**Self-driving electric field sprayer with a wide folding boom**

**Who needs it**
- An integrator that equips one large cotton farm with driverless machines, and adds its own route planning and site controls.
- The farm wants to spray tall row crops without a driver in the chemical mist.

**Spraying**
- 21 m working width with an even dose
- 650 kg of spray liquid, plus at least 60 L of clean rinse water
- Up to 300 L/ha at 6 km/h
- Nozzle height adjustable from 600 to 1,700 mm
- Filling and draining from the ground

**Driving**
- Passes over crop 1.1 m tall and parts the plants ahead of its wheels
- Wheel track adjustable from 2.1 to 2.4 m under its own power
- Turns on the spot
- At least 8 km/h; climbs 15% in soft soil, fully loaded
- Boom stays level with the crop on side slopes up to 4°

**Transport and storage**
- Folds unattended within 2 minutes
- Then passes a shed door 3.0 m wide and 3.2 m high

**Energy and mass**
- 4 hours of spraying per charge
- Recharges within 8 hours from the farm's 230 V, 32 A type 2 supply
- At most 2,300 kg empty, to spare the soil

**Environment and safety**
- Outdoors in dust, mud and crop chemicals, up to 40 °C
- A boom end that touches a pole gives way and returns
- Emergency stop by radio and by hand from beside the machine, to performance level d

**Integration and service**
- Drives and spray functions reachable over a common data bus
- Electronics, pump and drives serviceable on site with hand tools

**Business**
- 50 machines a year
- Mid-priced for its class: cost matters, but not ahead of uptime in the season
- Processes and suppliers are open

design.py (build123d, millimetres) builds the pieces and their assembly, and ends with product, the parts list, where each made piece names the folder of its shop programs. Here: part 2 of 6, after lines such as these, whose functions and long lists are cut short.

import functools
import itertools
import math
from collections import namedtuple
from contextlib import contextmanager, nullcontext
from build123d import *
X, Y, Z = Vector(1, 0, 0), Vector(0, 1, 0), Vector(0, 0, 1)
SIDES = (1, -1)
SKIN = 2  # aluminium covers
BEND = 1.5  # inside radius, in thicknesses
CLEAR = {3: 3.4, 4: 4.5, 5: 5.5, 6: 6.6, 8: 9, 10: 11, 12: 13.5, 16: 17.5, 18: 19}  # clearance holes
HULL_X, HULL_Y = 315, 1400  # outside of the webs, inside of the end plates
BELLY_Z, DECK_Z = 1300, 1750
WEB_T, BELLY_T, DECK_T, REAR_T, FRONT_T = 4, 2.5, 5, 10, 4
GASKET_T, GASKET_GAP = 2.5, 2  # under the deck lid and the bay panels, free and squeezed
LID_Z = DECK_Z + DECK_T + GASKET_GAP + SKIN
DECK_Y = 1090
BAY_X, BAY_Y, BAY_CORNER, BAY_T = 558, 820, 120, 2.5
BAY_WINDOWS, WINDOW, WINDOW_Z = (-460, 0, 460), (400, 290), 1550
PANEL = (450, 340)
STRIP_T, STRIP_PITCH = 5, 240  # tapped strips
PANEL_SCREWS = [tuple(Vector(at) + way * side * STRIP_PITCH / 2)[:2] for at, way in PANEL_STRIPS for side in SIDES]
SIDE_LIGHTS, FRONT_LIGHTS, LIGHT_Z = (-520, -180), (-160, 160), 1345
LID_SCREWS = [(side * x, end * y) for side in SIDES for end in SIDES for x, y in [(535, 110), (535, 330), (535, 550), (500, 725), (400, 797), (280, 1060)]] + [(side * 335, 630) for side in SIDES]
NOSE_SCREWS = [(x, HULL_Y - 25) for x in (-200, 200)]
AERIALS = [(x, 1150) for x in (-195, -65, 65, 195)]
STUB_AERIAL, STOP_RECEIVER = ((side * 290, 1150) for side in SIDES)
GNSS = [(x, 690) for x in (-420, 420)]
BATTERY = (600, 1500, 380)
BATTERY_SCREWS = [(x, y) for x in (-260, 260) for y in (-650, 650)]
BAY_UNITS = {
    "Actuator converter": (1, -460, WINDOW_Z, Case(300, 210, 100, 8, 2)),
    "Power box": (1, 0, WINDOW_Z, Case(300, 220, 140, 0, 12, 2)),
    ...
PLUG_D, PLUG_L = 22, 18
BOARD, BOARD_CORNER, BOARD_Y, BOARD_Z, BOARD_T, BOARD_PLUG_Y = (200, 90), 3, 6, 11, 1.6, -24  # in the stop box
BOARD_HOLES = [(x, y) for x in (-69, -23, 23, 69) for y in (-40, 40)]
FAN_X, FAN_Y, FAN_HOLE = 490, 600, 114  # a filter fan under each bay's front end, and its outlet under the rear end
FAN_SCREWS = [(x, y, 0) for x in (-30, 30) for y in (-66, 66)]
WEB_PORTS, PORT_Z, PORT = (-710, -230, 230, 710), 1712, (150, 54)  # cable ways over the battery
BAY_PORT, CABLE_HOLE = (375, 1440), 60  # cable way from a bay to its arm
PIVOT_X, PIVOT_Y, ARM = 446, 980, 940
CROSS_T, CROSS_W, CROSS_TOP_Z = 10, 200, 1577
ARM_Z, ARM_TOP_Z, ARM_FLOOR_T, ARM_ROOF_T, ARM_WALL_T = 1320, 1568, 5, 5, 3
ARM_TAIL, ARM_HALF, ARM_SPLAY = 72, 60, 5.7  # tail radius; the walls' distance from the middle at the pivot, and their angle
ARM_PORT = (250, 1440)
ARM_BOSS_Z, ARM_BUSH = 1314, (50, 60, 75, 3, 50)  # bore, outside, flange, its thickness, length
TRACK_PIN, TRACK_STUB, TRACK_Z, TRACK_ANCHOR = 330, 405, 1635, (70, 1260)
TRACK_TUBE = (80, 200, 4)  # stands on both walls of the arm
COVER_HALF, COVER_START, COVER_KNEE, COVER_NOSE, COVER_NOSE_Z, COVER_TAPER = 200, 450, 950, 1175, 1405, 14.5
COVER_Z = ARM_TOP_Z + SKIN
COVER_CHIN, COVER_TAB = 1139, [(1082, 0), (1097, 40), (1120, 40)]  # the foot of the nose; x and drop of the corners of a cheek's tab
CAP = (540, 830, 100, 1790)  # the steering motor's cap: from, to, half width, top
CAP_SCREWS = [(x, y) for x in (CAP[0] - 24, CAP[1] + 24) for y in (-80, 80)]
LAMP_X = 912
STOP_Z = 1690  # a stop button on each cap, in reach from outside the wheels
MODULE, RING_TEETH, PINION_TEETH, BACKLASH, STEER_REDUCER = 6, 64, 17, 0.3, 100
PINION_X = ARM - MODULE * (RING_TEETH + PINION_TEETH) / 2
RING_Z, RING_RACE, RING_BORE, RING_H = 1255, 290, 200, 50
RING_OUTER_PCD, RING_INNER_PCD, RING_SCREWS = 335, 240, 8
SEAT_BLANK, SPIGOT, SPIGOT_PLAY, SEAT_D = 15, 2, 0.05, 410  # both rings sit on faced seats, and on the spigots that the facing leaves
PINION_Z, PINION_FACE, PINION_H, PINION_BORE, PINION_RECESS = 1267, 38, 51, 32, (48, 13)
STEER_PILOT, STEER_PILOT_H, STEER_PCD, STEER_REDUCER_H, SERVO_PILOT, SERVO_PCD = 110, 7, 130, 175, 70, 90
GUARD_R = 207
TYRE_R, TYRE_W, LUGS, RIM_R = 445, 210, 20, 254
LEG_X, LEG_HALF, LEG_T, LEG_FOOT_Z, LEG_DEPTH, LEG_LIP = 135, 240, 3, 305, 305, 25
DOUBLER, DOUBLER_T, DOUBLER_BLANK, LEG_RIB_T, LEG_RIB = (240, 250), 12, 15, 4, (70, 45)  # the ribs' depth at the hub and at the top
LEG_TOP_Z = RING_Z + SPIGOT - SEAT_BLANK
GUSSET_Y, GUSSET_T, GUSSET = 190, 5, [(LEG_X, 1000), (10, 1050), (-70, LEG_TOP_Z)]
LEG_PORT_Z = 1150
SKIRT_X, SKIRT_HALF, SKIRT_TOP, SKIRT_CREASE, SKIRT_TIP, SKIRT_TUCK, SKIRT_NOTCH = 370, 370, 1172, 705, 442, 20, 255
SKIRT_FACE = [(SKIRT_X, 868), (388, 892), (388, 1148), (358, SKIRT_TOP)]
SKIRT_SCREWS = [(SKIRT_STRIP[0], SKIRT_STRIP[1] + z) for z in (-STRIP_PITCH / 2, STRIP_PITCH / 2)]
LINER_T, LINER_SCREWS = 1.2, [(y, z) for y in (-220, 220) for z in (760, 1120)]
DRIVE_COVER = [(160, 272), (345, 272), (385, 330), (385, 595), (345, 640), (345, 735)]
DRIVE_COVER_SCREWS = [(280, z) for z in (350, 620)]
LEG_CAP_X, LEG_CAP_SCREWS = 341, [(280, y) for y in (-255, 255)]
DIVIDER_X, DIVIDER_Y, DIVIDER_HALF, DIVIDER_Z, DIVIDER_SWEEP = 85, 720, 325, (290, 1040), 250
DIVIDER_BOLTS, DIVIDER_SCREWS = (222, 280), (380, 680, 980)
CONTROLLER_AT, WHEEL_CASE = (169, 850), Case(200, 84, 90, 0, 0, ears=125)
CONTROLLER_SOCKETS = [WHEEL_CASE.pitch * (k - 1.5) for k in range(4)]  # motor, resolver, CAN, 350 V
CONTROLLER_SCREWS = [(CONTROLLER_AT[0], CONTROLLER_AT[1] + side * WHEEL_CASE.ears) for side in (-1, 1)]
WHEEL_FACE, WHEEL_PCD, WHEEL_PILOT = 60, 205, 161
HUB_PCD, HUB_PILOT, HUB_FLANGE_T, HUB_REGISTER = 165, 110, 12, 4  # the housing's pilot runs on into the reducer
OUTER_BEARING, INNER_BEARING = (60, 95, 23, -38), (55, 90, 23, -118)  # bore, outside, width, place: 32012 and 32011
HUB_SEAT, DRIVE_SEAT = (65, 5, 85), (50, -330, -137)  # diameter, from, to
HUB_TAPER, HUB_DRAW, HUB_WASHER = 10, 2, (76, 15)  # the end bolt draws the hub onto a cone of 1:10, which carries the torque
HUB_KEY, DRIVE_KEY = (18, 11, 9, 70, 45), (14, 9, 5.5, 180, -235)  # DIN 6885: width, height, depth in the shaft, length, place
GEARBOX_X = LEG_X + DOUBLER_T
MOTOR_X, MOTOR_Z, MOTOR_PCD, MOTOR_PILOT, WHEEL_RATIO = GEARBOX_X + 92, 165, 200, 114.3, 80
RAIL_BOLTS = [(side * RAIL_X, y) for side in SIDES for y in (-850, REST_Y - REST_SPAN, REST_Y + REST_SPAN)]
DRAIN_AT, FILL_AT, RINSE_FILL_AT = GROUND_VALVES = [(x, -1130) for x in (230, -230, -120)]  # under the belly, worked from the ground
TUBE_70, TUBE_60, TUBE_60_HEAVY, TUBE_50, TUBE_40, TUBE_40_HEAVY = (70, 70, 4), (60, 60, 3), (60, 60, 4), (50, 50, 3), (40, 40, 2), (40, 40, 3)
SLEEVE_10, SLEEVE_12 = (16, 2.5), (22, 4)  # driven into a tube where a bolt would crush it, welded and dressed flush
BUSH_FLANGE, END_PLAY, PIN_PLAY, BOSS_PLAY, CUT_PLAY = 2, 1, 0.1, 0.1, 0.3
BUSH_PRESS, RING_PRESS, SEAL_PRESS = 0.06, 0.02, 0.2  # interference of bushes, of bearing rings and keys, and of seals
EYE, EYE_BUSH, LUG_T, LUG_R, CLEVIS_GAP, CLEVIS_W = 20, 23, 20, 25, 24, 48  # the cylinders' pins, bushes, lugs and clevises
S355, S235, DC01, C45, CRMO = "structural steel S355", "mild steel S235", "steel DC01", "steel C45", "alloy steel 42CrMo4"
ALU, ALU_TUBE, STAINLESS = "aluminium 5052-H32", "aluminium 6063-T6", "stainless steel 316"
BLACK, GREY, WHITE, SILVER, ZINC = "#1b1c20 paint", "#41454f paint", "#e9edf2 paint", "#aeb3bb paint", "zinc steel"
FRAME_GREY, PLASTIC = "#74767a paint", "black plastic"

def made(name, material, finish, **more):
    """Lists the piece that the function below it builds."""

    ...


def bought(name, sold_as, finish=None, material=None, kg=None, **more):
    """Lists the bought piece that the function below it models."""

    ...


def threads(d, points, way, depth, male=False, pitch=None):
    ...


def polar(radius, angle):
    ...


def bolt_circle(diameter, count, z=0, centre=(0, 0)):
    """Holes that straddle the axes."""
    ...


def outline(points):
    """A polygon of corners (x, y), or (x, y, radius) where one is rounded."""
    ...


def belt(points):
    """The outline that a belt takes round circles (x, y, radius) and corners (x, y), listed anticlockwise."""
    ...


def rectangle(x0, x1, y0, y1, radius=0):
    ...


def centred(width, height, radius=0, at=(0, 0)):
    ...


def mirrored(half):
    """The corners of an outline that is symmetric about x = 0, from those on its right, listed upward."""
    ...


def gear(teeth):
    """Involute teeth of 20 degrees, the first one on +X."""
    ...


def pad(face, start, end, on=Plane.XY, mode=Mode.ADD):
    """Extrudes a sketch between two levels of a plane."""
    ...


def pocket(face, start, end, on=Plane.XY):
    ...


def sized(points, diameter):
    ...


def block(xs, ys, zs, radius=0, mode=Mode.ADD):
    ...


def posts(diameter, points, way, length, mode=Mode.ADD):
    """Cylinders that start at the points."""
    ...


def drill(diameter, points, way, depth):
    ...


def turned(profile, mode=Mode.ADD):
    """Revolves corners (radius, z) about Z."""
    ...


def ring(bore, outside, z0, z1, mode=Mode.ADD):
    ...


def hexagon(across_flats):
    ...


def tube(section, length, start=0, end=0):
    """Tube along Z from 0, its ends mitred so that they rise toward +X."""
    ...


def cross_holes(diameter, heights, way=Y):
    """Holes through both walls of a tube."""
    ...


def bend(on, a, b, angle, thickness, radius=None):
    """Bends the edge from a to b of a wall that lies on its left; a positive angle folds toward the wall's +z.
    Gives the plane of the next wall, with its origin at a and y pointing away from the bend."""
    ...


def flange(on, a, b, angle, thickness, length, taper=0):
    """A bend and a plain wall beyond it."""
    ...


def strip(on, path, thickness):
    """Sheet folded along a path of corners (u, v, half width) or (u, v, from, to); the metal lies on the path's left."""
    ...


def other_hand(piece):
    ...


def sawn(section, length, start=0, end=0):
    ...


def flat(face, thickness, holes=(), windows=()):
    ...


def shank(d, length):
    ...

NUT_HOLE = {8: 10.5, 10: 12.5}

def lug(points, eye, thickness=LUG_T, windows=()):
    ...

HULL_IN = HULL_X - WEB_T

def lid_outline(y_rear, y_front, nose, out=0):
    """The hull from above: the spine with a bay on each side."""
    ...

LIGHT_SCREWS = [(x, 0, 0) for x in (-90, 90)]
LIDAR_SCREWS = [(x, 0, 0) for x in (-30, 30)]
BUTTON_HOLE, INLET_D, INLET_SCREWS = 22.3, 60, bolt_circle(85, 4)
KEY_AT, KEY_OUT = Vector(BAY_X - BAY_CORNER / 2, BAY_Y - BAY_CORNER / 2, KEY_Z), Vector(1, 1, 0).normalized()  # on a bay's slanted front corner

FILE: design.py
def bay_wall(holes):
    """holes: those in the front corner."""
    facet = Plane(KEY_AT, x_dir=Z, z_dir=KEY_OUT)
    corners = [(HULL_X, -BAY_Y), (BAY_X - BAY_CORNER, -BAY_Y), (BAY_X, BAY_CORNER - BAY_Y)]
    with BuildPart() as part:
        strip(Plane.XY, [(x, y, BELLY_Z, DECK_Z) for x, y in corners + [(x, -y) for x, y in reversed(corners)]], BAY_T)
        for y in BAY_WINDOWS:
            pocket(centred(*WINDOW, 25, (y, WINDOW_Z)), BAY_X - BAY_T, BAY_X, Plane.YZ)
        drill(CLEAR[5], [(BAY_X, y + u, WINDOW_Z + v) for y in BAY_WINDOWS for u, v in PANEL_SCREWS], -X, BAY_T)
        drill(CLEAR[8], [(BAY_X, y + u, LIGHT_Z) for y in SIDE_LIGHTS for u, _, _ in LIGHT_SCREWS], -X, BAY_T)
        drill(16, [(BAY_X, y, LIGHT_Z) for y in SIDE_LIGHTS], -X, BAY_T)
        for end in SIDES:
            drill(CABLE_HOLE, [(BAY_PORT[0], end * BAY_Y, BAY_PORT[1])], -Y * end, BAY_T)
        for u, v, d in holes:
            drill(d, [facet.from_local_coords((u, v))], -facet.z_dir, BAY_T)
    return part.part


@made("Bay wall", S235, BLACK)
def make_bay_wall():
    return bay_wall([(0, 0, BUTTON_HOLE)])


@made("Left bay wall", S235, BLACK)
def make_left_bay_wall():
    return other_hand(bay_wall([(0, 0, INLET_D + 1), *sized(INLET_SCREWS, CLEAR[5])]))


def deck_outline():
    """The frame under the lid, and its three openings."""
    inner, outer, end = HULL_X + 40, BAY_X - 45, BAY_Y - 45
    bays = [outline([(s * inner, -end, 15), (s * (outer - 85), -end, 15), (s * outer, 85 - end, 15), (s * outer, end - 85, 15), (s * (outer - 85), end, 15), (s * inner, end, 15)]) for s in SIDES]
    return outline(lid_outline(-DECK_Y, DECK_Y, inner)), [centred(2 * HULL_IN - 6, 2 * DECK_Y - 120, 15), *bays]


@made("Deck frame", S355, BLACK)
def make_deck_frame():
    rim, openings = deck_outline()
    return flat(rim, DECK_T, sized(LID_SCREWS, 5) + sized(RAIL_BOLTS, NUT_HOLE[10]), openings)


GASKET_STRIP = f"self-adhesive soft EPDM sealing strip {GASKET_T} thick, cut and punched"


@bought("Deck gasket", GASKET_STRIP + ", 45 wide", "black rubber", "rubber EPDM")
def make_deck_gasket():
    rim, openings = deck_outline()
    return flat(rim, GASKET_T, sized(LID_SCREWS, CLEAR[5]) + sized(RAIL_BOLTS, 21), openings)


@bought("Panel gasket", GASKET_STRIP + ", 25 wide", "black rubber", "rubber EPDM")
def make_panel_gasket():
    return flat(centred(*PANEL, 10), GASKET_T, sized(PANEL_SCREWS, CLEAR[5]), [centred(*WINDOW, 25)])


DECK_STUDS, DECK_ELBOW = [*AERIALS, *GNSS, STUB_AERIAL, STOP_RECEIVER], 42


@made("Deck lid", ALU, WHITE)
def make_deck_lid():
    out, skirt, front, nose = 3, 24, HULL_Y + FRONT_T + 3, HULL_X + 45
    level = Plane.XY.offset(LID_Z - SKIN)
    x, y = BAY_X + out, BAY_Y + out - BAY_CORNER
    with BuildPart() as part:
        pad(outline(lid_outline(-HULL_Y - REAR_T + 2, front, nose, out)), 0, SKIN, level)
        for side in SIDES:
            flange(level, (side * x, -side * y), (side * x, side * y), -90, SKIN, skirt, 6)
        flange(level, (nose, front), (-nose, front), -90, SKIN, skirt, 6)
        drill(CLEAR[5], [(*p, LID_Z) for p in LID_SCREWS], -Z, SKIN)
        drill(CLEAR[4], [(*p, LID_Z) for p in NOSE_SCREWS], -Z, SKIN)
        drill(CLEAR[10], [(*p, LID_Z) for p in RAIL_BOLTS], -Z, SKIN)
        drill(CLEAR[12], [(*p, LID_Z) for p in DECK_STUDS], -Z, SKIN)
        drill(DECK_ELBOW + 1, [(*DRAIN_AT, LID_Z)], -Z, SKIN)
        drill(CABLE_HOLE, [(*p, LID_Z) for p in (FILL_AT, RINSE_FILL_AT)], -Z, SKIN)
    return part.part


@made("Bay panel", ALU, GREY)
def make_bay_panel():
    return flat(centred(*PANEL, 10), SKIN, sized(PANEL_SCREWS, CLEAR[5]))


@bought("Hull light", "LED work light 24 V 20 W, IP67", "white plastic", "PC", 0.4, threads=threads(8, LIGHT_SCREWS, Z, 12))
def make_hull_light():
    with BuildPart() as part:
        block((-135, 135), (-24, 24), (0, 26), 10)
        chamfer(part.edges().group_by(Axis.Z)[-1], 5)
        drill(8, LIGHT_SCREWS, Z, 12)
    return part.part


@bought("Lidar", "lidar scanner 24 V 10 W, IP67", PLASTIC, "aluminium A380", 0.9, threads=threads(8, LIDAR_SCREWS, Z, 12))
def make_lidar():
    with BuildPart() as part:
        block((-50, 50), (-15, 45), (0, 30), 6)
        block((-50, 50), (-15, 0), (30, 130), 6)
        posts(100, [(0, 0, 82)], Y, 75)
        drill(8, LIDAR_SCREWS, Z, 12)
    return part.part


@bought("Stop button", "emergency stop button M22, two NC contacts 24 V 6 A, IP67", "red plastic", "PA6", 0.07, threads=threads(22, [(0, 0, 0)], -Z, 10, True, 1))
def make_stop_button():
    with BuildPart() as part:
        turned([(0, -40), (9.5, -40), (9.5, -10), (11, -10), (11, 0), (15, 0), (15, 10), (10, 10), (10, 18), (20, 18), (20, 32, 6), (0, 32)])
    return part.part


@bought("Main key", "key switch M22, one NO contact 24 V 6 A, IP67", PLASTIC, "PA6", 0.07, threads=threads(22, [(0, 0, 0)], -Z, 10, True, 1))
def make_main_key():
    with BuildPart() as part:
        turned([(0, -40), (9.5, -40), (9.5, -10), (11, -10), (11, 0), (15, 0), (15, 8, 2), (0, 8)])
        block((-5, 5), (-1, 1), (4, 8), mode=Mode.SUBTRACT)
    return part.part


def panel_nut(d, across, height=5):
    with BuildPart() as part:
        pad(hexagon(across), 0, height)
        drill(d, [(0, 0, 0)], Z, height)
    return part.part


@bought("Button nut", "panel nut M22x1 with locking teeth", "brass", "brass C360", threads=threads(22, [(0, 0, 0)], Z, 5, pitch=1))
def make_button_nut():
    return panel_nut(22, 27)


@bought("Charging inlet", "vehicle inlet type 2, 230 V 32 A, with cap, IP55", PLASTIC, "PA6-GF30", 0.4, threads=threads(5, INLET_SCREWS, -Z, 11))
def make_charging_inlet():
    """Its flange lies behind the wall."""
    with BuildPart() as part:
        block((-40, 40), (-40, 40), (-12, 0), 8)
        turned([(0, -70), (18, -70), (INLET_D / 2, -50), (INLET_D / 2, 10, 3), (0, 10)])
        drill(5, INLET_SCREWS, -Z, 11)
    return part.part


def grommet(width, height, radius, wall, membrane=False):
    """For a hole of these sizes in a wall about z = 0. A membrane seals round the cables that pierce it"""

    def shape(out):
        return Face(Wire.make_circle(radius + out)) if width == height else centred(width + 2 * out, height + 2 * out, radius + out)

    with BuildPart() as part:
        pad(shape(0), -wall / 2, wall / 2)
        for side in SIDES:
            pad(shape(2), *sorted((side * wall / 2, side * (wall / 2 + 4))))
        for side in SIDES:
            pocket(shape(-6), *sorted((side * 0.4 * membrane, side * (wall + 4))))
    return part.part


@bought("Grommet", "open grommet 60 for a 3 mm wall", "black rubber", "rubber EPDM")
def make_grommet():
    return grommet(CABLE_HOLE, CABLE_HOLE, CABLE_HOLE / 2, ARM_WALL_T)


@bought("Deck grommet", "open grommet 60 for a 2 mm wall", "black rubber", "rubber EPDM")
def make_deck_grommet():
    return grommet(CABLE_HOLE, CABLE_HOLE, CABLE_HOLE / 2, SKIN)


@bought("Bay grommet", "membrane cable entry grommet 60 for a 2.5 mm wall, IP65", "black rubber", "rubber EPDM")
def make_bay_grommet():
    return grommet(CABLE_HOLE, CABLE_HOLE, CABLE_HOLE / 2, BAY_T, membrane=True)


@bought("Port grommet", "membrane cable entry grommet 150x54 for a 4 mm wall, IP65", "black rubber", "rubber EPDM")
def make_port_grommet():
    return grommet(*PORT, 20, WEB_T, membrane=True)


@bought("Rear grommet", "oblong grommet 150x54 for a 10 mm wall", "black rubber", "rubber EPDM")
def make_rear_grommet():
    return grommet(*PORT, 20, REAR_T)


STUD = threads(12, [(0, 0, 0)], -Z, 20, True)


@bought("Whip aerial", "whip aerial 600 long, M12 stud", PLASTIC, "PA6-GF30", 0.2, threads=STUD)
def make_whip_aerial():
    with BuildPart() as part:
        turned([(0, 0), (13, 0), (13, 80), (6, 100), (5, 620), (0, 620)])
        shank(12, 20)
    return part.part


def stub_aerial(d):
    with BuildPart() as part:
        turned([(0, 0), (d / 2, 0), (d / 2 - 3, 110, 8), (0, 110)])
        shank(12, 20)
    return part.part


@bought("Stub aerial", "stub aerial for GNSS corrections, M12 stud", PLASTIC, "ASA", 0.1, threads=STUD)
def make_stub_aerial():
    return stub_aerial(32)


@bought("Stop receiver", "radio emergency stop receiver 24 V 2 W with two safety contacts, PL d, IP67, M12 stud", PLASTIC, "ASA", 0.15, threads=STUD)
def make_stop_receiver():
    """Opens both stop loops on the attendant's button, or when its signal is lost."""
    return stub_aerial(38)


@bought("GNSS aerial", "GNSS aerial on a short mast, M12 stud", "white plastic", "ASA", 0.5, threads=STUD)
def make_gnss_aerial():
    with BuildPart() as part:
        turned([(0, 0), (25, 0), (25, 8), (14, 12), (14, 100), (75, 115), (75, 130), (50, 158, 25), (0, 158)])
        shank(12, 20)
    return part.part


@bought("Battery", "lithium iron phosphate battery 350 V 100 Ah, with protection, thermistors, CAN and lifting eyes, IP67", GREY, S235, 280, threads=threads(10, [(*p, 0) for p in BATTERY_SCREWS], Z, 22))
def make_battery():
    width, length, height = BATTERY
    with BuildPart() as part:
        block((-width / 2, width / 2), (-length / 2, length / 2), (0, height), 20)
        block((-60, 60), (-60, 60), (height, height + 55), 10)
        for x, y in [(x, y) for x in (-220, 220) for y in (-480, 480)]:
            pad(belt([(y - 30, height), (y + 30, height), (y, height + 22, 22)]), x - 5, x + 5, Plane.YZ)
            drill(24, [(x - 5, y, height + 22)], X, 10)
        drill(10, [(*p, 0) for p in BATTERY_SCREWS], Z, 22)
    return part.part


EAR_T = 8


def plug_at(case, k):
    across = case.plugs // case.rows
    row, column = divmod(k, across)
    return Vector(case.pitch * (column - (across - 1) / 2), -case.height / 2 - PLUG_L, case.depth / 2 + case.pitch * (row - (case.rows - 1) / 2))


def cased(case):
    """A sealed unit on a base with two ears; keyed sockets underneath, fins on its face."""
    width, height, depth, fins = case[:4]
    with BuildPart() as part:
        block((-case.ears - 14, case.ears + 14), (-25, 25), (0, EAR_T), 8)
        block((-width / 2, width / 2), (-height / 2, height / 2), (0, depth), 10)
        for k in range(fins):
            pocket(centred(width / fins / 2, height + 2, at=(width * ((k + 0.5) / fins - 0.5) * 0.9, 0)), depth - 15, depth)
        for k in range(case.plugs):
            posts(PLUG_D, [plug_at(case, k)], Y, PLUG_L + 5)
        drill(CLEAR[8], [(side * case.ears, 0, 0) for side in SIDES], Z, EAR_T)
    return part.part


@bought("Power box", "power distribution box 350 V 200 A: service disconnect, fuses, key relay, precharge, two contactors with mirror contacts, insulation monitor, CAN", "#d9661f paint", "aluminium A380", 9)
def make_power_box():
    return cased(BAY_UNITS["Power box"][-1])


@bought("Fuse box", "distribution box for 48 V 125 A and 24 V 60 A: a fuse in every way, switched outputs and CAN, IP67", BLACK, "PA6-GF30", 2.5)
def make_fuse_box():
    return cased(BAY_UNITS["Fuse box"][-1])


@bought("Actuator converter", "DC/DC converter 350 V to 48 V, 6 kW", "aluminium", "aluminium A380", 6)
def make_actuator_converter():
    return cased(BAY_UNITS["Actuator converter"][-1])


@bought("Auxiliary converter", "DC/DC converter 350 V to 24 V, 1.5 kW", "aluminium", "aluminium A380", 3)
def make_auxiliary_converter():
    return cased(BAY_UNITS["Auxiliary converter"][-1])


@bought("Charger", "on-board charger 350 V 6.6 kW, 230 V 32 A, with mains fuse, residual current monitor and CAN", "aluminium", "aluminium A380", 7)
def make_charger():
    return cased(BAY_UNITS["Charger"][-1])


@bought("Computer", "navigation and motion computer 24 V 80 W with GNSS receiver, inertial unit, radio, Ethernet and CAN", BLACK, "aluminium 6063-T6", 4)
def make_computer():
    return cased(BAY_UNITS["Computer"][-1])


@made("Stop board", "FR4", "green")
def make_stop_board():
    with BuildPart() as part:
        pad(centred(*BOARD, BOARD_CORNER), 0, BOARD_T)
        drill(3.2, [(*p, 0) for p in BOARD_HOLES], Z, BOARD_T)
    return part.part


STOP_CASE, BOX_WALL, BOX_LID = BAY_UNITS["Stop box"][-1], 3, 14
BOX_SCREWS = [(u * (STOP_CASE.width / 2 - 9), v * (STOP_CASE.height / 2 - 9)) for u in SIDES for v in SIDES]
BOARD_POSTS = [(x, BOARD_Y + y) for x, y in BOARD_HOLES]
BOX_THREADS = threads(3, [(*p, BOARD_Z) for p in BOARD_POSTS], -Z, 7) + threads(4, [(*p, STOP_CASE.depth) for p in BOX_SCREWS], -Z, 10)


def box_room():
    x, y = STOP_CASE.width / 2 - BOX_WALL, STOP_CASE.height / 2 - BOX_WALL
    return outline(mirrored([(x - 11, -y), (x - 11, 11 - y, 5), (x, 11 - y), (x, y - 11), (x - 11, y - 11, 5), (x - 11, y)]))


@bought("Stop box", "die-cast enclosure 230x140x62 with eight cable glands, IP66", "#e0b81e paint", "aluminium A380", 0.8, threads=BOX_THREADS)
def make_stop_box():
    with BuildPart() as part:
        add(cased(STOP_CASE))
        pocket(box_room(), BOX_WALL, STOP_CASE.depth)
        posts(7, [(*p, 0) for p in BOARD_POSTS], Z, BOARD_Z)
        drill(3, [(*p, BOARD_Z) for p in BOARD_POSTS], -Z, 7)
        drill(4, [(*p, STOP_CASE.depth) for p in BOX_SCREWS], -Z, 10)
        drill(8, [plug_at(STOP_CASE, k) for k in range(STOP_CASE.plugs)], Y, PLUG_L + 5)
    return part.part


@bought("Stop box lid", "lid with moulded-in gasket for die-cast enclosure 230x140x62, IP66", "#e0b81e paint", "aluminium A380", 0.3)
def make_stop_box_lid():
    with BuildPart() as part:
        pad(centred(*STOP_CASE[:2], 10), 0, BOX_LID)
        pocket(box_room(), 0, BOX_LID - BOX_WALL)
        drill(CLEAR[4], [(*p, 0) for p in BOX_SCREWS], Z, BOX_LID)
        drill(9, [(*p, SKIN) for p in BOX_SCREWS], Z, BOX_LID)
    return part.part


def air_filter(inside):
    """A louvred hood over a filter mat under z = 0, and the duct above it."""
    half = FAN_HOLE / 2
    with BuildPart() as part:
        block((-66, 66), (-76, 76), (-18, 0), 8)
        block((1 - half, half - 1), (1 - half, half - 1), (0, inside), 6)
        drill(FAN_HOLE - 8, [(0, 0, -12)], Z, inside + 12)
        for k in range(-3, 4):
            pocket(centred(96, 8, at=(0, 14 * k)), -18, -12)
        drill(5, FAN_SCREWS, -Z, 11)
    return part.part


@bought("Filter fan", "filter fan 24 V 10 W, 100 m3/h, with hood, IP55", PLASTIC, "PC-ABS", 0.45, threads=threads(5, FAN_SCREWS, -Z, 11))
def make_filter_fan():
    """Carries the 400 W that a bay's converters lose out at 12 K"""
    return air_filter(40)


@bought("Outlet filter", "outlet filter with hood, IP55", PLASTIC, "PC-ABS", 0.15, threads=threads(5, FAN_SCREWS, -Z, 11))
def make_outlet_filter():
    return air_filter(BELLY_T)


# ---------------------------------------------------------------- arm; x runs from the pivot to the steering axis

ARM_BOSS_D, ARM_BOSS_WALL, ARM_SEAT = 80, 12, ARM_BUSH[4] + 4
ARM_ROOF_END, ARM_WALL_END, ARM_BULKHEAD = 880, 1040, 790
SEAT_START, SEAT_NOSE, RING_HOLE = 615, 150, 180
STEER_Z = ARM_Z + SEAT_BLANK - SPIGOT
ARM_BOSS_L = CROSS_TOP_Z - ARM_BUSH[3] - ARM_BOSS_Z
ARM_WALL_Z = (ARM_Z + ARM_FLOOR_T, ARM_TOP_Z - ARM_ROOF_T)
STEER_SCREWS = bolt_circle(STEER_PCD, 4, centre=(PINION_X, 0))
GUARD_Z, GUARD_END = RING_Z + 10, ARM - 330
GUARD_SCREWS = [(GUARD_END - 18, side * 50) for side in SIDES]
RING_INNER_HOLES = bolt_circle(RING_INNER_PCD, RING_SCREWS, centre=(ARM, 0))


def arm_inside(x):
    """From the arm's middle to the inner face of a wall."""
    return ARM_HALF + x * math.tan(math.radians(ARM_SPLAY)) - ARM_WALL_T / 2 / math.cos(math.radians(ARM_SPLAY))


def seat_outline(out=0):
    near, far, end = SEAT_START - out, ARM_WALL_END, ARM + SEAT_NOSE + out
    left = [(end, 70, 40), (far, arm_inside(far) + out), (near, arm_inside(near) + out)]
    return outline(left + [(x, -y, *r) for x, y, *r in reversed(left)])


@made("Arm floor", S355, GREY)
def make_arm_floor():
    holes = [(0, 0, ARM_BOSS_D + CUT_PLAY), (335, 0, 70), (495, 0, 90), *sized(GUARD_SCREWS, 5)]
    return flat(belt([(0, 0, ARM_TAIL), (ARM, 0, GUARD_R + 6)]), ARM_FLOOR_T, holes, [seat_outline(CUT_PLAY / 2)])


@made("Ring seat", S355, GREY)
def make_ring_seat():
    """Let into the floor between the walls. Its spigot and the reducer's bore set the gears' centre distance"""
    with BuildPart() as part:
        pad(seat_outline(), ARM_Z, STEER_Z)
        posts(RING_BORE - SPIGOT_PLAY, [(ARM, 0, ARM_Z)], -Z, SPIGOT)
        drill(RING_HOLE, [(ARM, 0, STEER_Z)], -Z, SEAT_BLANK)
        drill(STEER_PILOT + SPIGOT_PLAY, [(PINION_X, 0, STEER_Z)], -Z, SEAT_BLANK)
        drill(CLEAR[8], [p + Z * STEER_Z for p in STEER_SCREWS], -Z, SEAT_BLANK)
        drill(CLEAR[12], [p + Z * STEER_Z for p in RING_INNER_HOLES], -Z, SEAT_BLANK)
    return part.part


@made("Arm bulkhead", S355, BLACK)
def make_arm_bulkhead():
    """Takes the leg's twist from the seat into walls and roof"""
    half = arm_inside(ARM_BULKHEAD - ARM_WALL_T / 2)
    return flat(rectangle(-half, half, STEER_Z, ARM_WALL_Z[1]), ARM_WALL_T, windows=[centred(170, 90, 44, (0, 1475))])


TAIL_WEB_T = 6
TAIL_WEB = arm_inside(-TAIL_WEB_T / 2) - ARM_BOSS_D / 2


@made("Arm tail web", S355, BLACK)
def make_arm_tail_web():
    """Hands a wall's shear to the boss"""
    return flat(rectangle(-TAIL_WEB / 2, TAIL_WEB / 2, *ARM_WALL_Z), TAIL_WEB_T)


@made("Arm roof", S355, BLACK)
def make_arm_roof():
    half = ARM_TAIL + ARM_ROOF_END * math.tan(math.radians(ARM_SPLAY))
    holes = [(0, 0, ARM_BOSS_D + CUT_PLAY), *sized(CAP_SCREWS, 5), *sized([p for p in RING_INNER_HOLES if p.X < ARM_ROOF_END - 30], 30)]
    return flat(belt([(0, 0, ARM_TAIL), (ARM_ROOF_END, -half), (ARM_ROOF_END, half)]), ARM_ROOF_T, holes, [centred(170, 140, 10, (PINION_X, 0))])


@made("Arm wall", S355, BLACK)
def make_arm_wall():
    low, high = ARM_WALL_Z
    return flat(outline([(-15, low), (ARM_WALL_END, low), (ARM_WALL_END, low + 60), (ARM_ROOF_END, high), (-15, high)]), ARM_WALL_T, [(*ARM_PORT, CABLE_HOLE)])


@made("Arm boss", S355, BLACK)
def make_arm_boss():
    half, outside, seat = ARM_BOSS_L / 2, ARM_BOSS_D / 2, ARM_BUSH[1] / 2
    end = [(outside, half - 0.5), (outside - 0.5, half), (seat + 0.5, half), (seat, half - 0.5), (seat, half - ARM_SEAT), (outside - ARM_BOSS_WALL, half - ARM_SEAT)]
    with BuildPart() as part:
        turned(end + [(r, -z) for r, z in reversed(end)])
    return part.part


@made("Gear guard", S235, GREY)
def make_gear_guard():
    """A skirt round the ring, with two straight legs beside the pinion."""
    leg, wrap = 265, 230
    first = Plane(Vector(polar(GUARD_R, wrap / 2)), x_dir=-Z, z_dir=-Vector(polar(1, wrap / 2)))
    height = ARM_Z - GUARD_Z
    with BuildPart() as part:
        pad(rectangle(0, height, -leg, 0), 0, SKIN, first)
        second = bend(first, (height, 0), (0, 0), wrap, SKIN, GUARD_R - SKIN)
        pad(rectangle(-height, 0, 0, leg), 0, SKIN, second)
    return part.part


@made("Pinion guard", ALU, GREY)
def make_pinion_guard():
    """Shuts the skirt's end and floor round the pinion"""
    path = [(ARM - 150, GUARD_Z, 158), (GUARD_END, GUARD_Z, 76), (GUARD_END, ARM_Z, 76), (GUARD_END - 32, ARM_Z, 76)]
    with BuildPart() as part:
        strip(Plane.XZ, path, SKIN)
        drill(MODULE * (RING_TEETH + 3), [(ARM, 0, GUARD_Z)], -Z, SKIN)
        drill(CLEAR[5], [(*p, ARM_Z) for p in GUARD_SCREWS], -Z, SKIN)
    return part.part


@made("Track stub", S355, BLACK)
def make_track_stub():
    return sawn(TRACK_TUBE, TRACK_Z - LUG_T / 2 - ARM_TOP_Z)


@made("Track lug", S355, BLACK)
def make_track_lug():
    near, far, half = TRACK_STUB - TRACK_TUBE[0] / 2, TRACK_STUB + TRACK_TUBE[0] / 2, TRACK_TUBE[1] / 2
    return lug([(TRACK_PIN, 0, LUG_R), (near, -half), (far, -half), (far, half), (near, half)], (TRACK_PIN, 0))


COVER_FOOT = ARM_Z + ARM_FLOOR_T + 1
NOSE_HALF = COVER_HALF - SKIN - (COVER_NOSE - COVER_KNEE - 2) * math.tan(math.radians(COVER_TAPER))


@made("Arm cover top", ALU, WHITE)
def make_arm_cover_top():
    half, chin = COVER_HALF - SKIN, NOSE_HALF + (COVER_NOSE - COVER_CHIN) * math.tan(math.radians(COVER_TAPER))
    with BuildPart() as part:
        strip(Plane.XZ, [(COVER_CHIN, COVER_FOOT, chin), (COVER_NOSE, COVER_NOSE_Z, NOSE_HALF), (COVER_KNEE, COVER_Z, half), (COVER_START, COVER_Z, half)], SKIN)
        pocket(centred(180, 150, 10, (PINION_X, 0)), ARM_TOP_Z, COVER_Z)
        drill(CLEAR[5], [(*p, COVER_Z) for p in CAP_SCREWS], -Z, SKIN)
        drill(CLEAR[12], [(LAMP_X, 0, COVER_Z)], -Z, SKIN)
    return part.part


@made("Arm cheek left", ALU, WHITE)
def make_arm_cheek_left():
    side, knee = Plane.XZ.offset(-COVER_HALF), COVER_KNEE + 2
    corners = [*COVER_TAB, (COVER_NOSE - 1, COVER_FOOT - COVER_NOSE_Z)]
    with BuildPart() as part:
        pad(rectangle(COVER_START, knee, COVER_FOOT, COVER_Z), 0, SKIN, side)
        nose = bend(side, (knee, COVER_FOOT), (knee, COVER_Z), COVER_TAPER, SKIN)
        pad(outline([(0, 0), *[(drop, (x - knee) / math.cos(math.radians(COVER_TAPER))) for x, drop in corners], (COVER_FOOT - COVER_Z, 0)]), 0, SKIN, nose)
    return part.part


@made("Arm cheek right", ALU, WHITE)
def make_arm_cheek_right():
    return other_hand(make_arm_cheek_left())


CAP_PROFILE = [(CAP[1], COVER_Z + SKIN), (CAP[1], CAP[3] - 40), (CAP[1] - 50, CAP[3]), (CAP[0] + 70, CAP[3]), (CAP[0], CAP[3] - 70), (CAP[0], COVER_Z + SKIN)]


@made("Motor cap wrap", ALU, GREY)
def make_motor_cap_wrap():
    foot = 38
    path = [(CAP[1] + foot, COVER_Z + SKIN), *CAP_PROFILE, (CAP[0] - foot, COVER_Z + SKIN)]
    with BuildPart() as part:
        strip(Plane.XZ, [(*p, CAP[2] - SKIN) for p in path], SKIN)
        drill(CLEAR[5], [(*p, COVER_Z) for p in CAP_SCREWS], Z, SKIN)
        drill(BUTTON_HOLE, [(CAP[1], 0, STOP_Z)], -X, SKIN)
    return part.part


@made("Motor cap cheek", ALU, GREY)
def make_motor_cap_cheek():
    return flat(outline([(x, z, SKIN * (BEND + 1)) if z > COVER_Z + SKIN else (x, COVER_Z) for x, z in CAP_PROFILE]), SKIN)


@bought("Status lamp", "LED dome lamp 24 V 3 W, red and green, M12 stud", "#f0504a plastic", "PC", 0.12, threads=STUD)
def make_status_lamp():
    with BuildPart() as part:
        turned([(0, 0), (36, 0), (36, 48, 32), (0, 48)])
        shank(12, 20)
    return part.part


# ---------------------------------------------------------------- steering drive

RING_UNIT = "slewing ring bearing, four-point contact, 290 raceway, external gear module 6 x 64, sealed"
STEER_UNIT = f"planetary reducer {STEER_REDUCER}:1, 120 flange, 350 N m, input by key and clamp collar"
SERVO_UNIT = "servo motor 350 V 1 kW 3.2 N m 3000 rpm, with drive, 4 N m brake 24 V 10 W, absolute encoder and through sockets"
RING_INNER_TOP, RING_SEAT = ARM_Z - RING_Z, RING_H - 2
SERVO_SCREWS = bolt_circle(SERVO_PCD, 4, STEER_REDUCER_H)


def race(play):
    return [(RING_RACE / 2 + play, 20 - play), (RING_RACE / 2 + 8 + play, 28), (RING_RACE / 2 + play, 36 + play)]


@bought("Slewing gear ring", RING_UNIT, "blackened steel", CRMO, 13)
def make_slewing_gear_ring():
    with BuildPart() as part:
        pad(gear(RING_TEETH), 0, RING_H)
        turned([(0, 0), (RING_RACE / 2 + 0.05, 0), *race(0.05), (RING_RACE / 2 + 0.05, RING_H), (0, RING_H)], Mode.SUBTRACT)
        drill(CLEAR[12], bolt_circle(RING_OUTER_PCD, RING_SCREWS), Z, RING_H)
        drill(20, bolt_circle(RING_OUTER_PCD, RING_SCREWS, RING_SEAT), Z, RING_H)
    return part.part


@bought("Slewing inner ring", RING_UNIT, "blackened steel", CRMO, 12, threads=threads(12, bolt_circle(RING_INNER_PCD, RING_SCREWS, RING_INNER_TOP), -Z, 26))
def make_slewing_inner_ring():
    with BuildPart() as part:
        turned([(RING_BORE / 2, 12), (RING_RACE / 2, 12), *race(0), (RING_RACE / 2, RING_INNER_TOP), (RING_BORE / 2, RING_INNER_TOP)])
        drill(12, bolt_circle(RING_INNER_PCD, RING_SCREWS, RING_INNER_TOP), -Z, 26)
    return part.part


PINION_KEY = (10, PINION_BORE / 2 + 3.3)  # DIN 6885: width, and the keyway's bottom from the axis
PINION_HUB = 66


@made("Steering pinion", CRMO, "blackened steel")
def make_steering_pinion():
    with BuildPart() as part:
        pad(gear(PINION_TEETH), 0, PINION_FACE)
        posts(PINION_HUB, [(0, 0, PINION_FACE)], Z, PINION_H - PINION_FACE)
        drill(PINION_BORE, [(0, 0, 0)], Z, PINION_H)
        drill(PINION_RECESS[0], [(0, 0, 0)], Z, PINION_RECESS[1])
        pocket(rectangle(0, PINION_KEY[1], -PINION_KEY[0] / 2, PINION_KEY[0] / 2), 0, PINION_H)
    return part.part


@made("Pinion washer", S355, ZINC)
def make_pinion_washer():
    return flat(Face(Wire.make_circle(22)), 5, [(0, 0, CLEAR[10])])


PINION_TOP = PINION_Z + PINION_H - STEER_Z  # from the reducer's flange
PINION_SHAFT_END = PINION_TOP - PINION_H + PINION_RECESS[1] + 0.5


@bought("Steering reducer", STEER_UNIT, "blackened steel", CRMO, 6, threads=threads(8, bolt_circle(STEER_PCD, 4), Z, 14) + threads(6, SERVO_SCREWS, -Z, 14))
def make_steering_reducer():
    with BuildPart() as part:
        posts(STEER_PILOT, [(0, 0, 0)], -Z, STEER_PILOT_H)
        block((-60, 60), (-60, 60), (0, 16), 12)
        posts(115, [(0, 0, 16)], Z, STEER_REDUCER_H - 46)
        block((-42, 42), (-42, 42), (STEER_REDUCER_H - 30, STEER_REDUCER_H), 6)
        drill(40.1, [(0, 0, -STEER_PILOT_H)], Z, 2 * STEER_REDUCER_H)
        drill(SERVO_PILOT, [(0, 0, STEER_REDUCER_H)], -Z, 4)
        drill(8, bolt_circle(STEER_PCD, 4), Z, 14)
        drill(6, SERVO_SCREWS, -Z, 14)
    return part.part


@bought("Steering reducer output", STEER_UNIT, "steel", CRMO, 1.4, threads=threads(10, [(0, 0, PINION_SHAFT_END)], Z, 22))
def make_steering_reducer_output():
    key = PINION_KEY[0] - 0.04  # h9
    with BuildPart() as part:
        posts(40, [(0, 0, PINION_TOP)], Z, 120 - PINION_TOP)
        posts(PINION_BORE - 0.03, [(0, 0, PINION_SHAFT_END)], Z, PINION_TOP - PINION_SHAFT_END)
        block((10, PINION_KEY[1] - 0.3), (-key / 2, key / 2), (PINION_SHAFT_END + 2, PINION_TOP - 2))
        drill(10, [(0, 0, PINION_SHAFT_END)], Z, 22)
    return part.part


@bought("Steering reducer input", STEER_UNIT, "steel", CRMO, 0.3)
def make_steering_reducer_input():
    with BuildPart() as part:
        posts(40, [(0, 0, 120.2)], Z, STEER_REDUCER_H - 126)
        drill(19, [(0, 0, STEER_REDUCER_H)], -Z, 38)
        block((0, 12.3), (-3, 3), (STEER_REDUCER_H - 38, STEER_REDUCER_H), mode=Mode.SUBTRACT)
        block((-20, 0), (-0.75, 0.75), (STEER_REDUCER_H - 30, STEER_REDUCER_H), mode=Mode.SUBTRACT)
    return part.part


SERVO_L, SERVO_PLUGS = 255, ((-86, -39), (-36, 36), (150, 235))


@bought("Steering motor", SERVO_UNIT, BLACK, "aluminium 6063-T6", 3.2)
def make_steering_motor():
    with BuildPart() as part:
        posts(SERVO_PILOT - 0.02, [(0, 0, -3)], Z, 3)
        block((-40, 40), (-40, 40), (0, 9), 5)
        pad(outline([(40, -20), (40, 20), (20, 30), (20, 40), (-20, 40), (-20, 30), (-40, 20), (-40, -20), (-20, -30), (-20, -40), (20, -40), (20, -30)]), 9, 190)
        posts(72, [(0, 0, 190)], Z, SERVO_L - 190)
        block(*SERVO_PLUGS, 4)
        drill(19.1, [(0, 0, -3)], Z, 30)
        drill(46, [(0, 0, 25)], Z, 110)
        drill(CLEAR[6], bolt_circle(SERVO_PCD, 4), Z, 9)
    return part.part


@bought("Steering rotor", SERVO_UNIT, "steel", C45, 1.2)
def make_steering_rotor():
    with BuildPart() as part:
        turned([(0, -35), (9.5, -35), (9.5, 25.1), (22.5, 25.1), (22.5, 134.9), (0, 134.9)])
        block((0, 12), (-3, 3), (-33, -8))
    return part.part


# ---------------------------------------------------------------- leg; x is outboard of the steering axis

HUB_SCREWS = bolt_circle(HUB_PCD, 6)
DOUBLER_HOLES = [(p.Y, p.X) for p in HUB_SCREWS]
LEG_IN, LEG_WEB = LEG_HALF - LEG_T, LEG_X + LEG_T

HEEL_Z, TOE_Z = TYRE_R - DOUBLER[1] / 2, GUSSET[0][1]


@made("Leg column", S355, BLACK)
def make_leg_column():
    """A lipped channel, with a window for the doubler."""
    half, notch = [(LEG_DEPTH, LEG_HALF - LEG_LIP), (LEG_DEPTH, LEG_HALF), (LEG_X, LEG_HALF)], (DOUBLER[0] + CUT_PLAY) / 2
    with BuildPart() as part:
        strip(Plane.XY, [(x, y, LEG_FOOT_Z, LEG_TOP_Z) for x, y in half + [(x, -y) for x, y in reversed(half)]], LEG_T)
        pocket(rectangle(-notch, notch, HEEL_Z, TYRE_R + DOUBLER[1] / 2), LEG_X, LEG_X + LEG_T, Plane.YZ)
        for side in SIDES:
            drill(4, [(x, side * LEG_HALF, z) for x, z in DRIVE_COVER_SCREWS], -Y * side, LEG_T)
        drill(CABLE_HOLE, [(LEG_X, 0, LEG_PORT_Z)], X, LEG_T)
        drill(NUT_HOLE[8], [(LEG_X, y, z) for y, z in CONTROLLER_SCREWS], X, LEG_T)
        drill(4, [(LEG_X, y, z) for y, z in LINER_SCREWS], X, LEG_T)
    return part.part


@made("Leg doubler", S355, BLACK)
def make_leg_doubler():
    """Faced on both sides, for the hub and for the reducer"""
    return flat(centred(*DOUBLER), DOUBLER_T, [(0, 0, HUB_PILOT + SPIGOT_PLAY)] + sized(DOUBLER_HOLES, CLEAR[12]))


@made("Leg rib", S355, BLACK)
def make_leg_rib():
    """Leads the wheel's tilting moment from the doubler into both shelves"""
    deep, shallow = (LEG_WEB + depth for depth in LEG_RIB)
    return flat(outline([(LEG_WEB, HEEL_Z), (shallow, HEEL_Z), (deep, TYRE_R + 60), (deep, TYRE_R + 200), (shallow, TOE_Z), (LEG_WEB, TOE_Z)]), LEG_RIB_T)


@made("Leg shelf", S355, BLACK)
def make_leg_shelf():
    """Spans the column from flange to flange, at its foot and behind the gussets' toes"""
    radius, far = BEND * LEG_T, LEG_DEPTH - LEG_T - 40
    left = [(LEG_WEB + LEG_RIB[0], LEG_IN - 90, 60), (far, LEG_IN - 20), (far, LEG_IN), (LEG_WEB + radius, LEG_IN), (LEG_WEB, LEG_IN - radius)]
    return flat(outline(left + [(x, -y, *r) for x, y, *r in reversed(left)]), LEG_RIB_T)


def leg_top_blank():
    """A ring with a horn over each flange of the column."""
    end, top = LEG_DEPTH + 3, RING_Z + SPIGOT
    left = [(172, 120, 60), (215, 205, 30), (end, 205, 8), (end, 268, 8), (125, 268, 10), (105, 295, 10), (65, 295, 10), (55, 240, 30), (-80, 200, 40), (-200, 83, 150)]
    with BuildPart() as part:
        pad(outline([(200, 0, 300), *left, *[(x, -y, r) for x, y, r in reversed(left)]]), LEG_TOP_Z, top)
        drill(RING_RACE - 30, [(0, 0, top)], -Z, SEAT_BLANK)
        drill(12, bolt_circle(RING_OUTER_PCD, RING_SCREWS, top), -Z, SEAT_BLANK)
        drill(10, [(DIVIDER_X, side * y, top) for side in SIDES for y in DIVIDER_BOLTS], -Z, SEAT_BLANK)
        drill(5, [(*p, top) for p in LEG_CAP_SCREWS], -Z, SEAT_BLANK)
    return part.part


@made("Leg top plate", S355, GREY)
def make_leg_top_plate():
    with BuildPart() as part:
        add(leg_top_blank())
        ring(RING_RACE, SEAT_D, RING_Z, RING_Z + SPIGOT, Mode.SUBTRACT)
    return part.part


@made("Leg gusset", S355, BLACK)
def make_leg_gusset():
    return flat(outline([GUSSET[0], (LEG_X, LEG_TOP_Z), GUSSET[2], (*GUSSET[1], 10)]), GUSSET_T)


@made("Gusset closer", S355, BLACK)
def make_gusset_closer():
    """Makes a box of the gussets, from the top plate to the column's web, with a drain at its foot."""
    low, knee, high = (Vector(p) + Vector(2, 5) for p in GUSSET)
    rising, falling = (high - knee).normalized(), (low - knee).normalized()
    high = knee + rising * (LEG_TOP_Z + SKIN * rising.X - knee.Y) / rising.Y
    low = knee + falling * (LEG_X + SKIN * falling.Y - knee.X) / falling.X
    with BuildPart() as part:
        strip(Plane.XZ, [(p.X, p.Y, GUSSET_Y - GUSSET_T / 2) for p in (high, knee, low)], SKIN)
        drill(12, [Plane.XZ.from_local_coords(low - falling * 12)], Vector(-falling.Y, 0, falling.X), SKIN)
    return part.part


@made("Leg liner", DC01, WHITE)
def make_leg_liner():
    """The cover's inboard face; its flanges carry the cover."""
    face, half = LEG_X - LINER_T, SKIRT_HALF - SKIN
    with BuildPart() as part:
        strip(Plane.XY, [(x, y, SKIRT_CREASE + 10, SKIRT_TOP - 6) for x, y in ((180, half), (face, half), (face, -half), (180, -half))], LINER_T)
        pocket(rectangle(-GUSSET_Y - 10, GUSSET_Y + 10, GUSSET[0][1] - 12, SKIRT_TOP + 20, 8), face, LEG_X, Plane.YZ)
        drill(CLEAR[4], [(face, y, z) for y, z in LINER_SCREWS], X, LINER_T)
        drill(22, [(face, *CONTROLLER_SCREWS[1])], X, LINER_T)
        pocket(centred(22, 50, 8, (CONTROLLER_AT[0], SKIRT_CREASE + 10)), face, LEG_X, Plane.YZ)
        drill(CLEAR[5], [(x, -half, z) for x, z in SKIRT_SCREWS], Y, 2 * half)
    return part.part


FANG_Y = SKIRT_HALF - SKIN - (SKIRT_CREASE - SKIRT_TIP - 0.5) * math.tan(math.radians(SKIRT_TUCK))


@made("Leg cover face", ALU, WHITE)
def make_leg_cover_face():
    half, notch_z = SKIRT_HALF - SKIN, SKIRT_CREASE + 15
    with BuildPart() as part:
        strip(Plane.XZ, [(*p, half) for p in [(SKIRT_X, notch_z), *SKIRT_FACE]], SKIN)
        for side in SIDES:
            fang = [(SKIRT_NOTCH, notch_z), (SKIRT_NOTCH, SKIRT_TIP), (FANG_Y, SKIRT_TIP), (half, SKIRT_CREASE - 0.5, BEND * SKIN), (half, notch_z)]
            pad(outline([(side * p[0], *p[1:]) for p in fang]), SKIRT_X - SKIN, SKIRT_X, Plane.YZ)
    return part.part


@made("Leg cheek left", ALU, WHITE)
def make_leg_cheek_left():
    side, back = Plane.XZ.offset(-SKIRT_HALF), LEG_X - 5
    drop = (SKIRT_CREASE - SKIRT_TIP) / math.cos(math.radians(SKIRT_TUCK)) - 1
    with BuildPart() as part:
        pad(outline([(back, SKIRT_CREASE), (SKIRT_X, SKIRT_CREASE), *SKIRT_FACE, (back, SKIRT_TOP)]), 0, SKIN, side)
        facet = bend(side, (back, SKIRT_CREASE), (SKIRT_X, SKIRT_CREASE), SKIRT_TUCK, SKIN)
        pad(outline([(0, 0), (back - 240, drop), (back - SKIRT_X, drop), (back - SKIRT_X, 0)]), 0, SKIN, facet)
        drill(CLEAR[5], [(x, SKIRT_HALF, z) for x, z in SKIRT_SCREWS], -Y, SKIN)
    return part.part


@made("Leg cheek right", ALU, WHITE)
def make_leg_cheek_right():
    return other_hand(make_leg_cheek_left())


@made("Leg cap", ALU, GREY)
def make_leg_cap():
    level, edge, half, back = Plane.XY.offset(RING_Z + SPIGOT), LEG_CAP_X, 308, LEG_X - 5
    with BuildPart() as part:
        pad(rectangle(back, edge, -half, half), 0, SKIN, level)
        drill(SEAT_D, [level.origin], Z, SKIN)
        flange(level, (edge, -half), (edge, half), -76, SKIN, 76)
        flange(level, (edge, half), (back, half), -54, SKIN, 94)
        flange(level, (back, -half), (edge, -half), -54, SKIN, 94)
        drill(CLEAR[5], [(*p, RING_Z + SPIGOT) for p in LEG_CAP_SCREWS], Z, SKIN)
    return part.part


@made("Drive cover wrap", ALU, BLACK)
def make_drive_cover_wrap():
    with BuildPart() as part:
        strip(Plane.XZ, [(*p, LEG_HALF) for p in DRIVE_COVER], SKIN)
    return part.part


@made("Drive cover cheek", ALU, BLACK)
def make_drive_cover_cheek():
    corners = [DRIVE_COVER[0], *[(*p, SKIN * (BEND + 1)) for p in DRIVE_COVER[1:-1]], DRIVE_COVER[-1], (DRIVE_COVER[0][0], DRIVE_COVER[-1][1])]
    return flat(outline(corners), SKIN, sized(DRIVE_COVER_SCREWS, CLEAR[4]))


DIVIDER_TUBE, DIVIDER_START, DIVIDER_FOOT = TUBE_50[0], GUSSET_Y + 12, DIVIDER_Z[0] + 40


@made("Divider arm", S355, GREY)
def make_divider_arm():
    with BuildPart() as part:
        tube(TUBE_50, DIVIDER_Y - STRIP_T - DIVIDER_START)
        cross_holes(SLEEVE_10[0], [y - DIVIDER_START for y in DIVIDER_BOLTS])
    return part.part


@made("Divider sleeve", S355, GREY)
def make_divider_sleeve():
    return sawn(SLEEVE_10, DIVIDER_TUBE)


@made("Divider post", S355, GREY)
def make_divider_post():
    with BuildPart() as part:
        tube((*TUBE_50[:2], 2), LEG_TOP_Z - DIVIDER_TUBE - DIVIDER_FOOT)
        drill(8, [(0, 0, z - DIVIDER_FOOT) for z in DIVIDER_SCREWS], X, DIVIDER_TUBE)
    return part.part


@made("Divider strip", S235, GREY)
def make_divider_strip():
    """Tapped for the divider's screws"""
    return flat(rectangle(-18, 18, DIVIDER_SCREWS[0] - 20, DIVIDER_SCREWS[-1] + 20), STRIP_T, [(0, z, 5) for z in DIVIDER_SCREWS])


@made("Crop divider", ALU, WHITE)
def make_crop_divider():
    thickness, nose = 2.5, 36
    path = [(DIVIDER_HALF, -DIVIDER_SWEEP), (nose, thickness), (-nose, thickness), (-DIVIDER_HALF, -DIVIDER_SWEEP)]
    with BuildPart() as part:
        strip(Plane.XY, [(*p, *DIVIDER_Z) for p in path], thickness)
        drill(CLEAR[5], [(0, 0, z) for z in DIVIDER_SCREWS], Y, thickness)
    return part.part


@bought("Wheel controller", "motor controller 350 V 70 A peak, with resolver input and CAN, keyed sockets, IP67", "aluminium", "aluminium A380", 2.5)
def make_wheel_controller():
    with BuildPart() as part:
        add(cased(WHEEL_CASE))
        posts(PLUG_D, [(x, 0, WHEEL_CASE.depth) for x in CONTROLLER_SOCKETS], Z, PLUG_L)
    return part.part


# ---------------------------------------------------------------- wheel and its drive; z runs inboard from the tyre's middle plane

GEARBOX_UNIT = f"right-angle bevel planetary reducer {WHEEL_RATIO}:1, hollow output 50, 2000 N m peak, input by key and clamp collar"
MOTOR_UNIT = "permanent-magnet servo motor 350 V 8 kW 16 N m 4800 rpm, with 25 N m brake 24 V 24 W and resolver"
WHEEL_UNIT = "wheel W7x20 with reinforced tyre 8.3-20 R-1, 1600 kg at 10 km/h"
HUB_BACK, HUB_NOSE, HUB_TAIL, SEAL, INNER_SEAL = -LEG_X, 3, -GEARBOX_X - HUB_REGISTER, (75, 95, 10), (72, 90, 10)
HOUSING_PROFILE = [(HUB_PILOT / 2 - 0.5, HUB_TAIL), (HUB_PILOT / 2, HUB_TAIL + 0.5), (HUB_PILOT / 2, HUB_BACK), (95, HUB_BACK), (95, HUB_BACK + HUB_FLANGE_T), (58, HUB_BACK + HUB_FLANGE_T), (58, HUB_NOSE - 2), (56, HUB_NOSE)]
OUTER_SEAT, INNER_SEAT = ((bearing[1] - RING_PRESS) / 2 for bearing in (OUTER_BEARING, INNER_BEARING))
HOUSING_BORE = [(OUTER_SEAT + 1, HUB_NOSE), (OUTER_SEAT, HUB_NOSE - 1), (OUTER_SEAT, OUTER_BEARING[3]), (41, OUTER_BEARING[3])]
HOUSING_BORE += [(41, sum(INNER_BEARING[2:])), (INNER_SEAT, sum(INNER_BEARING[2:])), (INNER_SEAT, HUB_TAIL + 1), (INNER_SEAT + 1, HUB_TAIL)]


@made("Hub housing", C45, BLACK)
def make_hub_housing():
    with BuildPart() as part:
        turned(HOUSING_PROFILE + HOUSING_BORE)
        drill(CLEAR[12], [p + Z * HUB_BACK for p in HUB_SCREWS], Z, HUB_FLANGE_T)
    return part.part


NUT_THREAD = (INNER_BEARING[0], 2, INNER_BEARING[3] - 3, DRIVE_SEAT[2] + 2)  # M55x2: from, to
END_THREAD, END_CENTRE = (34, 42), 18  # M16 in both ends, tapped and drilled, with a 60 degree centre
AXLE_RELIEF = (52, INNER_BEARING[3] - 3, INNER_BEARING[3] + 1)
AXLE_STEPS = [
    (DRIVE_SEAT[0] - 0.02, DRIVE_SEAT[2]),
    (INNER_BEARING[0], sum(INNER_BEARING[2:]) + 4),
    (58, OUTER_BEARING[3] - 2),
    (OUTER_BEARING[0] + RING_PRESS, sum(OUTER_BEARING[2:])),
    (SEAL[0], HUB_SEAT[1]),
]  # diameter, and where it ends


def key_outline(key, under=0):
    return centred(key[3], key[0] - under, (key[0] - under) / 2)


def cone(z):
    return (HUB_SEAT[0] - (z - HUB_SEAT[1]) / HUB_TAPER) / 2


def axle_profile():
    """Each step starts with a lead-in."""
    corners, start, before = [], DRIVE_SEAT[1], 0
    for (d, end), (after, _) in zip(AXLE_STEPS, AXLE_STEPS[1:] + [(0, 0)]):
        lead = 0.8 if d - before > 4 else (d - before) / 2
        corners += [(d / 2 - lead, start)] * (d - before > 4) + [(d / 2, start + max(lead, 0))]
        corners += [(d / 2, end - 0.8), (d / 2 - 0.8, end)] if d > after else [(d / 2, end)]
        start, before = end, d
    end = HUB_SEAT[2]
    return corners + [(cone(start), start), (cone(end - 0.8), end - 0.8), (cone(end) - 0.8, end)]


@made("Axle", CRMO, "blackened steel", threads=threads(NUT_THREAD[0], [(0, 0, NUT_THREAD[2])], -Z, NUT_THREAD[2] - DRIVE_SEAT[2], True, NUT_THREAD[1]))
def make_axle():
    with BuildPart() as part:
        turned([(0, DRIVE_SEAT[1]), *axle_profile(), (0, HUB_SEAT[2])])
        ring(AXLE_RELIEF[0], SEAL[0], *AXLE_RELIEF[1:], Mode.SUBTRACT)
        for seat, key in ((HUB_SEAT, HUB_KEY), (DRIVE_SEAT, DRIVE_KEY)):
            pocket(key_outline(key, RING_PRESS), seat[0] / 2 - key[2], seat[0], Plane((0, 0, key[4]), x_dir=Z, z_dir=X))
        for end, way in ((HUB_SEAT[2], -Z), (DRIVE_SEAT[1], Z)):
            with Locations(Plane((0, 0, end), z_dir=-way)):
                CounterSinkHole(8, END_CENTRE / 2, END_THREAD[0], 60)
            drill(14, [(0, 0, end)], way, END_THREAD[1])
    return part.part


def parallel_key(key):
    with BuildPart() as part:
        pad(key_outline(key), 0, key[1])
    return part.part


@bought("Hub key", "parallel key DIN 6885 A 18x11x70", "steel", C45)
def make_hub_key():
    return parallel_key(HUB_KEY)


@bought("Drive key", "parallel key DIN 6885 A 14x9x180", "steel", C45)
def make_drive_key():
    return parallel_key(DRIVE_KEY)


def keyway_top(seat, key):
    return seat[0] / 2 - key[2] + key[1] + 0.3


HUB_START, HUB_END, HUB_R = HUB_SEAT[1] + HUB_DRAW, HUB_SEAT[2] + HUB_DRAW, 48
HUB_PROFILE = [(HUB_R - 2, HUB_START), (HUB_R, HUB_START + 2), (HUB_R, WHEEL_FACE - 20), (122, WHEEL_FACE - 20), (122, WHEEL_FACE), (WHEEL_PILOT / 2 - 0.1, WHEEL_FACE), (WHEEL_PILOT / 2 - 0.1, WHEEL_FACE + 9)]
HUB_PROFILE += [(WHEEL_PILOT / 2 - 1.1, WHEEL_FACE + 10), (HUB_R, WHEEL_FACE + 10), (HUB_R, HUB_END - 2), (HUB_R - 2, HUB_END)]
HUB_BORE = [(cone(HUB_END) + 0.5, HUB_END), (cone(HUB_END - 0.5), HUB_END - 0.5), (cone(HUB_START + 1), HUB_START + 1), (cone(HUB_START) + 1, HUB_START)]
WHEEL_BOLTS = bolt_circle(WHEEL_PCD, 6, WHEEL_FACE)


@made("Wheel hub", C45, BLACK, threads=threads(18, WHEEL_BOLTS, -Z, 20, pitch=1.5))
def make_wheel_hub():
    with BuildPart() as part:
        turned(HUB_PROFILE + HUB_BORE)
        pocket(rectangle(0, keyway_top(HUB_SEAT, HUB_KEY), -HUB_KEY[0] / 2, HUB_KEY[0] / 2), 0, HUB_END)
        drill(18, WHEEL_BOLTS, -Z, 20)
    return part.part


@made("Hub washer", S355, ZINC)
def make_hub_washer():
    return flat(Face(Wire.make_circle(HUB_WASHER[0] / 2)), HUB_WASHER[1], [(0, 0, CLEAR[16])])


def tapered(bearing, cup):
    """The cone's back face stands on z = 0."""
    bore, outside, width, _ = bearing
    wide, narrow = (bore + outside) / 4 + 3, (bore + outside) / 4 - 1
    with BuildPart() as part:
        if cup:
            turned([(wide - 0.75, 5), (outside / 2, 5), (outside / 2, width), (narrow + 0.1, width)])
        else:
            turned([(bore / 2, 0), (wide, 0), (narrow, width), (bore / 2, width)])
    return part.part


@bought("Outer bearing cone", "tapered roller bearing 32012", "steel", "bearing steel 100Cr6", 0.4)
def make_outer_bearing_cone():
    return tapered(OUTER_BEARING, False)


@bought("Outer bearing cup", "tapered roller bearing 32012", "steel", "bearing steel 100Cr6", 0.2)
def make_outer_bearing_cup():
    return tapered(OUTER_BEARING, True)


@bought("Inner bearing cone", "tapered roller bearing 32011", "steel", "bearing steel 100Cr6", 0.37)
def make_inner_bearing_cone():
    return tapered(INNER_BEARING, False)


@bought("Inner bearing cup", "tapered roller bearing 32011", "steel", "bearing steel 100Cr6", 0.19)
def make_inner_bearing_cup():
    return tapered(INNER_BEARING, True)


def shaft_seal(shaft, outside, width):
    with BuildPart() as part:
        ring(shaft, outside + SEAL_PRESS, -width, 0)
    return part.part


@bought("Hub seal", "cassette shaft seal 75x95x10", "black rubber", "rubber NBR")
def make_hub_seal():
    return shaft_seal(*SEAL)


@bought("Inner hub seal", "shaft seal 72x90x10 with dust lip", "black rubber", "rubber NBR")
def make_inner_hub_seal():
    """Runs on the reducer's output sleeve."""
    return shaft_seal(*INNER_SEAL)
